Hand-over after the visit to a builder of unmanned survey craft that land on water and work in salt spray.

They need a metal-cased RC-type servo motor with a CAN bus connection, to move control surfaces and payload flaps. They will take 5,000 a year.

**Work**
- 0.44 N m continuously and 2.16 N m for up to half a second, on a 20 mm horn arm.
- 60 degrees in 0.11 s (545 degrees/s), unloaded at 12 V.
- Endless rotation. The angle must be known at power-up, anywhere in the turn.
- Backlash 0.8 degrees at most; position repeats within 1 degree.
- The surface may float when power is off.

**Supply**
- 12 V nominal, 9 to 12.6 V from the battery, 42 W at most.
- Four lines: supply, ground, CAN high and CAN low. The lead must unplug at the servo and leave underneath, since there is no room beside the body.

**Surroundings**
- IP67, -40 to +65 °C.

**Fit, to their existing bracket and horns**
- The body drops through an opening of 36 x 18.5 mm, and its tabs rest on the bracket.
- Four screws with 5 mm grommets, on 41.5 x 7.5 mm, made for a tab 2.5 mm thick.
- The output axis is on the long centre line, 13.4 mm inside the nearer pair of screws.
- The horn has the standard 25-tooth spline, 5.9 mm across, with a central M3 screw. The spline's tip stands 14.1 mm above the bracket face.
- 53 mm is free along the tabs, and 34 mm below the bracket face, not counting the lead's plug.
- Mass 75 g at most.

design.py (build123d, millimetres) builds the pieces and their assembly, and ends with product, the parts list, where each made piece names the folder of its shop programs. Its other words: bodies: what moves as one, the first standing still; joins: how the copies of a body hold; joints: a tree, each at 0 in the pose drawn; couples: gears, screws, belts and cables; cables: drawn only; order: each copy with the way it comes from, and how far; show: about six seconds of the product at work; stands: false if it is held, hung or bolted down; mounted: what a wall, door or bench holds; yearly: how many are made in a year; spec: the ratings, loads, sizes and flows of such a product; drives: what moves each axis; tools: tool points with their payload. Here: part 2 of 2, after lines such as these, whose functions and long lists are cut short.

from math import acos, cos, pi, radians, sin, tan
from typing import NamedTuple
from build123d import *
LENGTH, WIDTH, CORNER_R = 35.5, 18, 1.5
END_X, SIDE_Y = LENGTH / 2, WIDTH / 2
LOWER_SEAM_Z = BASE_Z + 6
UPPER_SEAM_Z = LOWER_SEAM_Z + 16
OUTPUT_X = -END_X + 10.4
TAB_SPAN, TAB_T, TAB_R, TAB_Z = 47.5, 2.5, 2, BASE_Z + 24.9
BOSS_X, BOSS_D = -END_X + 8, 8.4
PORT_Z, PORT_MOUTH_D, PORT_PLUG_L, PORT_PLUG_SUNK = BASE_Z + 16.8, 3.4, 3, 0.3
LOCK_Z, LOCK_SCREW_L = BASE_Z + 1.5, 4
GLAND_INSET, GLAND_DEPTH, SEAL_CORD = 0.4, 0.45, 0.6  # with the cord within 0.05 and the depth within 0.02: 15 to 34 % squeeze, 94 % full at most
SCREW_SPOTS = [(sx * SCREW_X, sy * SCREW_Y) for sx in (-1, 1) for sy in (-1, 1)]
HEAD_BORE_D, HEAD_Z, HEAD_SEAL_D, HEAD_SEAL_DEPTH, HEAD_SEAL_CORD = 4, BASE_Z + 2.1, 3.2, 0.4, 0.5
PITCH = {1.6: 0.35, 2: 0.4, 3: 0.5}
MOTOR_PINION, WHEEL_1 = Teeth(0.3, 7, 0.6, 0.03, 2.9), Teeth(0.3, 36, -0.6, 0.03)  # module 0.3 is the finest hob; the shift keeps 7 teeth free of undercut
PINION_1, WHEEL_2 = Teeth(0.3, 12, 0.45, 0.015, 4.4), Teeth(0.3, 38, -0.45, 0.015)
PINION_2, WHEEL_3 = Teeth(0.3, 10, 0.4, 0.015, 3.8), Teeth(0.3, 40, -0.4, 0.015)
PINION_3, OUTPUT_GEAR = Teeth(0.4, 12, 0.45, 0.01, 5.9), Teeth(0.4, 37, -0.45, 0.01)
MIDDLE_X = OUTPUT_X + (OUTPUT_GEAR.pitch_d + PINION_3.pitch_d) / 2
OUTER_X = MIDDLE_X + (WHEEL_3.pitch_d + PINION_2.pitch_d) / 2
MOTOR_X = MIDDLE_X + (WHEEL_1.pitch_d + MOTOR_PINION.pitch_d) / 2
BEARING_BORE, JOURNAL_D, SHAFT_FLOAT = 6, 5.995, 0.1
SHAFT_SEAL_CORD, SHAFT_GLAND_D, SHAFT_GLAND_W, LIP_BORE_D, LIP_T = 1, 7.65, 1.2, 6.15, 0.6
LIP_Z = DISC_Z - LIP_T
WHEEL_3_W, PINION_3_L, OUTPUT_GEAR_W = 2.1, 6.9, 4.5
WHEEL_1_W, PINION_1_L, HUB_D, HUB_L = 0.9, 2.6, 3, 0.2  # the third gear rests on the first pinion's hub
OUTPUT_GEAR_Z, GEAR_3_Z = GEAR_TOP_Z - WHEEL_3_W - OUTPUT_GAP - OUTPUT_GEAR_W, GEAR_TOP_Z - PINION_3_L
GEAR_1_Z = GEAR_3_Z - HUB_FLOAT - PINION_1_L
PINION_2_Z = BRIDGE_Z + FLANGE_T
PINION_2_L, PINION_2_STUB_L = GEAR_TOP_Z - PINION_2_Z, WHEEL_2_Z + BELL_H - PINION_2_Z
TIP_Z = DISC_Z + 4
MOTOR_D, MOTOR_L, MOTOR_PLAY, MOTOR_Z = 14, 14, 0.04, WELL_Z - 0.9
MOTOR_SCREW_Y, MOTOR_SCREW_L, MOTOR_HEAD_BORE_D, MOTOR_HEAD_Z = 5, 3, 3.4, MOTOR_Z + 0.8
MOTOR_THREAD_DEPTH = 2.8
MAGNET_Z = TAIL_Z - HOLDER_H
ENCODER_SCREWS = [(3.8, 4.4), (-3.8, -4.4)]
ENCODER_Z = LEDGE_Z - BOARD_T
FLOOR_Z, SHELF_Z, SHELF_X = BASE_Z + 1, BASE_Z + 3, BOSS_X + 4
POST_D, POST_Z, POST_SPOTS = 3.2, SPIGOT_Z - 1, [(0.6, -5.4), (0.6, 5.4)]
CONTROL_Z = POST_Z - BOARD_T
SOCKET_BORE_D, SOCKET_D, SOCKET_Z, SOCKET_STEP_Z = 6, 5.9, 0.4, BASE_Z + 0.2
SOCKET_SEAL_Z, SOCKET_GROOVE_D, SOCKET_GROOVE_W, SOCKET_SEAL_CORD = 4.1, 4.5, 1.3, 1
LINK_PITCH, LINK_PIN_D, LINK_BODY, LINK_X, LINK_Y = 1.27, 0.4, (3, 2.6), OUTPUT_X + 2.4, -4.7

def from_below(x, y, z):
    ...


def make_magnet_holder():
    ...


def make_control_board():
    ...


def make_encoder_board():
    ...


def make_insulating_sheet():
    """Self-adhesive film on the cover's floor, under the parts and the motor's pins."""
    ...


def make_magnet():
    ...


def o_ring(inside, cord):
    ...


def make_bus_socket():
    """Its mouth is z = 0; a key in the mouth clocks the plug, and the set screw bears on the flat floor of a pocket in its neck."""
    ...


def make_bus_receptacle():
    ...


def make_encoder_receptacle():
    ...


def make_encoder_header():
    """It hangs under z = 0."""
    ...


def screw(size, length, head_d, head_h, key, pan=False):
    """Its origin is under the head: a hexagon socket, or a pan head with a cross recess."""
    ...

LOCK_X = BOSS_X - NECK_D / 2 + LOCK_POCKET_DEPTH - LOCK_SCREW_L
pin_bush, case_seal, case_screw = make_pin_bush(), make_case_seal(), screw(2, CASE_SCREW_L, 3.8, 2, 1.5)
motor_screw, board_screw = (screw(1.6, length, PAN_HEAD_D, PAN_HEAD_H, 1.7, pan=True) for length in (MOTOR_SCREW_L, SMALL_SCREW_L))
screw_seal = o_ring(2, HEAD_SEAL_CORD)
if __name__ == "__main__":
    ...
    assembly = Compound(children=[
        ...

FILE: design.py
        Location((OUTPUT_X, 0, MAGNET_Z)) * make_magnet_holder(),  # Magnet holder-1
        Location((OUTPUT_X, 0, MAGNET_Z)) * make_magnet(),  # Encoder magnet-1
        Location((OUTPUT_X, 0, ENCODER_Z)) * make_encoder_board(),  # Encoder board-1
        Location((LINK_X, LINK_Y, ENCODER_Z)) * make_encoder_header(),  # Encoder header-1
        Location((LINK_X, LINK_Y, POST_Z)) * make_encoder_receptacle(),  # Encoder receptacle-1
        Location((BOSS_X, 0, POST_Z)) * make_bus_receptacle(),  # Bus receptacle-1
        Location((0, 0, CONTROL_Z)) * make_control_board(),  # Control board-1
        Location((0, 0, FLOOR_Z)) * make_insulating_sheet(),  # Insulating sheet-1
        *[from_below(OUTPUT_X + x, y, ENCODER_Z) * board_screw for x, y in ENCODER_SCREWS],  # Board screw
        *[from_below(x, y, CONTROL_Z) * board_screw for x, y in POST_SPOTS],  # Board screw
        Location((BOSS_X, 0, SOCKET_Z)) * make_bus_socket(),  # Bus socket-1
        Location((BOSS_X, 0, SOCKET_SEAL_Z)) * o_ring(SOCKET_GROOVE_D, SOCKET_SEAL_CORD),  # Socket seal-1
        Location((OUTPUT_X, 0, LIP_Z - SHAFT_SEAL_CORD / 2)) * o_ring(BEARING_BORE, SHAFT_SEAL_CORD),  # Shaft seal-1
        *[Location((0, 0, z)) * case_seal for z in (LOWER_SEAM_Z - GLAND_DEPTH / 2, UPPER_SEAM_Z + GLAND_DEPTH / 2)],  # Case seal
        *[Location((x, y, HEAD_Z + HEAD_SEAL_DEPTH / 2)) * screw_seal for x, y in SCREW_SPOTS],  # Screw seal
        *[from_below(x, y, HEAD_Z) * case_screw for x, y in SCREW_SPOTS],  # Case screw
        Location((LOCK_X, 0, LOCK_Z), (0, -90, 0)) * screw(2, LOCK_SCREW_L, 0, 0, 0.9),  # Socket set screw-1
        Location((-END_X + PORT_PLUG_SUNK, 0, PORT_Z), (0, -90, 0)) * screw(3, PORT_PLUG_L, 0, 0, 1.5),  # Port plug-1
    ])

Z_AXIS, DOWN = [0, 0, 1], [0, 0, -1]
BLACK = "black anodised aluminium"
MOTOR = "brushless motor 14 x 14, 12 V 7.9 A stall, 24000 rpm, 36 mNm, class F, with Hall sensors, winding thermistor and solder pins"
MR106, B686 = "ball bearing MR106, 6 x 10 x 2.5, open", "ball bearing 686 narrow, 6 x 13 x 3.5, open"
CASE_STEEL = "case-hardening steel 16MnCr5"


def copies(name, *numbers):
    return [f"{name}-{n}" for n in numbers]


def put(names, way=Z_AXIS, travel=25):
    return {"put": [names] if isinstance(names, str) else names, "from": way, "travel": travel}


product = {
    "name": "DSpower brushless CAN servo",
    "yearly": 5000,
    "pieces": {
        "Top case": {"folder": "top_case", "material": "aluminium 6061-T6", "finish": BLACK},
        "Middle case": {"folder": "middle_case", "material": "aluminium 6061-T6", "finish": BLACK},
        "Bottom cover": {"folder": "bottom_cover", "material": "aluminium 6061-T6", "finish": BLACK},
        "Output shaft": {"folder": "output_shaft", "material": "stainless steel 420", "finish": "stainless steel"},
        "First wheel": {"folder": "first_wheel", "material": "alloy steel 42CrMo4", "finish": "steel"},
        "Second wheel": {"folder": "second_wheel", "material": "alloy steel 42CrMo4", "finish": "steel"},
        "Third wheel": {"folder": "third_wheel", "material": CASE_STEEL, "finish": "steel"},
        "First pinion": {"folder": "first_pinion", "material": CASE_STEEL, "finish": "steel"},
        "Second pinion": {"folder": "second_pinion", "material": CASE_STEEL, "finish": "steel"},
        "Third pinion": {"folder": "third_pinion", "material": CASE_STEEL, "finish": "steel"},
        "Motor pinion": {"folder": "motor_pinion", "material": "alloy steel 42CrMo4", "finish": "steel"},
        "Middle pin": {"folder": "middle_pin", "material": "bearing steel 100Cr6", "finish": "steel"},
        "Pin bush": {"folder": "pin_bush", "material": "phosphor bronze", "finish": "bronze"},
        "Bridge bush": {"folder": "bridge_bush", "material": "phosphor bronze", "finish": "bronze"},
        "Magnet holder": {"folder": "magnet_holder", "material": "brass C360", "finish": "brass"},
        "Control board": {"folder": "control_board", "material": "FR4", "finish": "green plastic"},
        "Encoder board": {"folder": "encoder_board", "material": "FR4", "finish": "green plastic"},
        "Insulating sheet": {"folder": "insulating_sheet", "material": "PET", "finish": "#c98a1b plastic"},
        "Motor stator": {"bought": MOTOR, "material": "steel", "finish": "stainless steel", "grams": 9.5,
                         "threads": [{"male": False, "d": 1.6, "pitch": PITCH[1.6], "from": [0, y, 0], "to": [0, y, -MOTOR_THREAD_DEPTH]} for y in (-MOTOR_SCREW_Y, MOTOR_SCREW_Y)]},
        "Motor rotor": {"bought": MOTOR, "material": "steel", "finish": "steel", "grams": 2},
        "Bearing outer ring": {"bought": MR106, "material": "steel", "finish": "steel", "grams": 0.4},
        "Bearing inner ring": {"bought": MR106, "material": "steel", "finish": "steel", "grams": 0.2},
        "Upper bearing outer ring": {"bought": B686, "material": "steel", "finish": "steel", "grams": 1.3},
        "Upper bearing inner ring": {"bought": B686, "material": "steel", "finish": "steel", "grams": 0.55},
        "Encoder magnet": {"bought": "samarium-cobalt magnet 4 x 2, magnetised across its diameter, 250 C", "material": "steel", "finish": "chrome", "grams": 0.2},
        "Encoder header": {"bought": "SMD pin header 2 x 2, 1.27 mm, gold, 1 A", "material": "PPS-GF40", "finish": "black plastic", "grams": 0.04},
        "Encoder receptacle": {"bought": "SMD receptacle 2 x 2, 1.27 mm, gold, 1 A", "material": "PPS-GF40", "finish": "black plastic", "grams": 0.04},
        "Bus receptacle": {"bought": "SMD bottom-entry receptacle 2 x 2, 2 mm, gold, 4 A a pin", "material": "PPS-GF40", "finish": "black plastic", "grams": 0.08},
        "Bus socket": {"bought": "sealed keyed 4-pole push-pull socket with plug-in tails, 30 V 5 A, IP68", "material": "PBT-GF30", "finish": "black plastic", "grams": 0.5},  # made to order for the boss; contacts and body are one piece
        "Case seal": {"bought": "silicone O-ring 30 x 0.6, watch grade, cord within 0.05", "material": "silicone", "finish": "red rubber", "grams": 0.03},
        "Shaft seal": {"bought": "ORING 6x1", "material": "rubber FKM", "finish": "green rubber"},  # low-temperature compound, greased
        "Socket seal": {"bought": "ORING 4.5x1", "material": "silicone", "finish": "green rubber"},
        "Screw seal": {"bought": "ORING 2x0.5", "material": "silicone", "finish": "red rubber"},
        "Case screw": {"bought": "ISO4762 M2x25", "material": "stainless steel 304", "finish": "stainless steel"},
        "Motor screw": {"bought": "ISO7045 M1.6x3"},
        "Board screw": {"bought": "ISO7045 M1.6x4"},
        "Socket set screw": {"bought": "ISO4026 M2x4", "material": "stainless steel 304", "finish": "blackened steel"},
        "Port plug": {"bought": "ISO4026 M3x3", "material": "stainless steel 304", "finish": "blackened steel"},
    },
    "bodies": {
        "case": ["Middle case-1"],
        "output": ["Output shaft-1", "Magnet holder-1", "Encoder magnet-1", "Bearing inner ring-1", "Upper bearing inner ring-1"],
        "third gear": ["Third wheel-1", "Third pinion-1"],
        "second gear": ["Second wheel-1", "Second pinion-1"],
        "first gear": ["First wheel-1", "First pinion-1"],
        "rotor": ["Motor rotor-1", "Motor pinion-1"],
    },
    "joins": [  # every screw is also set in medium threadlocker; teeth and journals run in a -40 C MoS2 gear grease, friction 0.12 or less
        ["First wheel-1", "First pinion-1", "press"], ["Second wheel-1", "Second pinion-1", "press"], ["Third wheel-1", "Third pinion-1", "press"],
        ["Pin bush-1", "Top case-1", "press"], ["Pin bush-2", "Top case-1", "press"], ["Pin bush-3", "Middle case-1", "press"], ["Bridge bush-1", "Middle case-1", "press"],
        ["Middle pin-1", "Pin bush-3", "press"], ["Bearing outer ring-1", "Middle case-1", "press"],
        ["Motor pinion-1", "Motor rotor-1", "glue"], ["Magnet holder-1", "Output shaft-1", "glue"], ["Encoder magnet-1", "Magnet holder-1", "glue"],  # retaining compound
        ["Motor stator-1", "Control board-1", "solder"], ["Encoder header-1", "Encoder board-1", "solder"],
        ["Bus receptacle-1", "Control board-1", "solder"], ["Encoder receptacle-1", "Control board-1", "solder"],
        ["Insulating sheet-1", "Bottom cover-1", "glue"],  # self-adhesive
        ["Port plug-1", "Middle case-1", "glue"], ["Socket set screw-1", "Bottom cover-1", "glue"],  # thread sealant
    ],
    "joints": [
        {"name": "output", "type": "hinge", "on": "case", "moves": "output", "at": [OUTPUT_X, 0, OUTPUT_GEAR_Z], "axis": Z_AXIS, "range": [-180, 180]},
        {"name": "third gear", "type": "hinge", "on": "case", "moves": "third gear", "at": [MIDDLE_X, 0, GEAR_3_Z + PINION_3_L / 2], "axis": Z_AXIS},
        {"name": "second gear", "type": "hinge", "on": "case", "moves": "second gear", "at": [OUTER_X, 0, PINION_2_Z + PINION_2_L / 2], "axis": Z_AXIS},
        {"name": "first gear", "type": "hinge", "on": "case", "moves": "first gear", "at": [MIDDLE_X, 0, GEAR_1_Z + PINION_1_L / 2], "axis": Z_AXIS},
        {"name": "rotor", "type": "hinge", "on": "case", "moves": "rotor", "at": [MOTOR_X, 0, MOTOR_Z], "axis": Z_AXIS},
    ],
    "couples": [
        {"follows": "third gear", "drive": "output", "ratio": -OUTPUT_GEAR.count / PINION_3.count, "between": ["Third pinion-1", "Output shaft-1"]},
        {"follows": "second gear", "drive": "third gear", "ratio": -WHEEL_3.count / PINION_2.count, "between": ["Second pinion-1", "Third wheel-1"]},
        {"follows": "first gear", "drive": "second gear", "ratio": -WHEEL_2.count / PINION_1.count, "between": ["First pinion-1", "Second wheel-1"]},
        {"follows": "rotor", "drive": "first gear", "ratio": -WHEEL_1.count / MOTOR_PINION.count, "between": ["Motor pinion-1", "First wheel-1"]},
    ],
    # 24000 rpm / 201 = 119 rpm, or 0.084 s for 60 degrees; 36 mNm x 201 x 0.57 = 4.1 N m at stall, or 2.4 from 9 V with hot copper, which the current limit trims to the peak
    "drives": [{"joint": "output", "by": ["Motor stator-1", "Motor rotor-1"], "rated": 0.44, "peak": 2.16, "speed": 715, "brake": False}],
    "tools": [{"on": "Output shaft-1", "at": [OUTPUT_X, 0, TIP_Z], "payload_kg": 2.25}],
    # Rails: +12V (9 to 12.6 V, held to 42 W) comes from the bus socket, whose tails plug into the control board, and feeds the bridge and its gate drivers;
    #   +3V3 (100 mA while sending) comes from a TPS62177 step-down converter (500 mA, 0.06 W lost) and feeds the controller, the CAN transceiver, the Hall sensors and the encoder.
    # Motor: its three phase pins are soldered to three P/N half bridges (5 A), which return through the shunt. Push-pull drivers switch the P gates,
    #   and two timers in step give 0.5 us of dead time. Its six signal pins bring the Hall sensors and the winding's thermistor to the controller.
    # Current: the shunt (10 milliohms, 41 mV at the peak) is read at its own pads, through a pair of thin tracks, by the controller's amplifier at a gain of 16.
    #   With the bridge's duty cycle and the supply voltage it gives the draw, which the controller holds to 42 W.
    # Encoder: MT6701 on its own board, read over I2C through the header that plugs into the control board (+3V3, ground, SDA, SCL).
    # Heat: the controller counts I2t from the shunt. The peak's 4.1 A flows for 0.5 s at most (16 J, 24 K in the winding) and then folds back to 1.3 A,
    #   which carries the rated torque on the 4 W that the case sheds. The winding's thermistor holds that limit from 110 C, and opens the bridge at 140 C.
    # Supply divider: on the control board. There is no brake, fan or stop button: a bus command or a lost heartbeat shuts the bridge down.
    "cables": [],  # every part is soldered or plugged to the control board
    "order": [
        {"put": ["Middle case-1"]},
        {"group": "motor", "steps": [{"put": ["Motor stator-1", "Motor rotor-1"]}, put("Motor pinion-1", travel=5)]},
        put("@motor", DOWN),
        put(copies("Motor screw", 1, 2), travel=10),
        put(["Bearing outer ring-1", "Bearing inner ring-1"], travel=12),
        put(["Pin bush-3", "Bridge bush-1"], travel=12),  # every bush, and the bores of gears 1 and 3, are lapped back to size after pressing
        put("Middle pin-1", travel=15),
        {"group": "gear 1", "steps": [{"put": ["First pinion-1"]}, put("First wheel-1", DOWN, 5)]},
        put("@gear 1", travel=15),
        {"group": "gear 2", "steps": [{"put": ["Second pinion-1"]}, put("Second wheel-1", DOWN, 8)]},
        put("@gear 2", travel=15),
        {"group": "shaft", "steps": [{"put": ["Output shaft-1"]}, put("Magnet holder-1", DOWN, 5), put("Encoder magnet-1", DOWN, 5)]},
        put("@shaft", travel=25),
        {"group": "gear 3", "steps": [{"put": ["Third pinion-1"]}, put("Third wheel-1", travel=5)]},
        put("@gear 3", travel=20),
        put(["Upper bearing outer ring-1", "Upper bearing inner ring-1"], travel=12),
        put("Shaft seal-1", travel=8),  # after the bearing; it clears the spline unstretched
        put("Case seal-2", travel=20),
        {"group": "top", "steps": [{"put": ["Top case-1"]}, put(copies("Pin bush", 1, 2), DOWN, 15)]},
        put("@top", travel=20),
        {"group": "encoder", "steps": [{"put": ["Encoder board-1"]}, put("Encoder header-1", DOWN, 5)]},
        put("@encoder", DOWN, 15),
        put(copies("Board screw", 1, 2), DOWN, 15),
        {"group": "control", "steps": [{"put": ["Control board-1"]}, put(["Bus receptacle-1", "Encoder receptacle-1"], travel=5)]},
        put("@control", DOWN, 10),  # the motor's pins are soldered after its screws
        put(copies("Board screw", 3, 4), DOWN, 15),
        put("Case seal-1", DOWN, 15),
        {"group": "socket", "steps": [{"put": ["Bus socket-1"]}, put("Socket seal-1", DOWN, 8)]},
        {"group": "bottom", "steps": [{"put": ["Bottom cover-1"]}, put("Insulating sheet-1", travel=8), put("@socket", DOWN, 12), put("Socket set screw-1", [-1, 0, 0], 12)]},
        put("@bottom", DOWN, 15),
        put(copies("Screw seal", 1, 2, 3, 4), DOWN, 10),
        put(copies("Case screw", 1, 2, 3, 4), DOWN, 35),
        put("Port plug-1", [-1, 0, 0], 12),
    ],
    "show": [{"move": {"output": 60}, "seconds": 0.8}, {"move": {"output": -60}, "seconds": 1}, {"move": {"output": 180}, "seconds": 1.4},
             {"move": {"output": -180}, "seconds": 2}, {"move": {"output": 0}, "seconds": 1}],
    "stands": False,
    "mounted": ["Top case-1"],
    "spec": {"size": [TAB_SPAN, WIDTH, TIP_Z], "grams": 66, "volts": 12, "watts": 42, "ip": 67, "mates": [["Output shaft-1", "M3"]],
             "loads": [{"joint": "output", "newton_metres": 2.16}]},
}
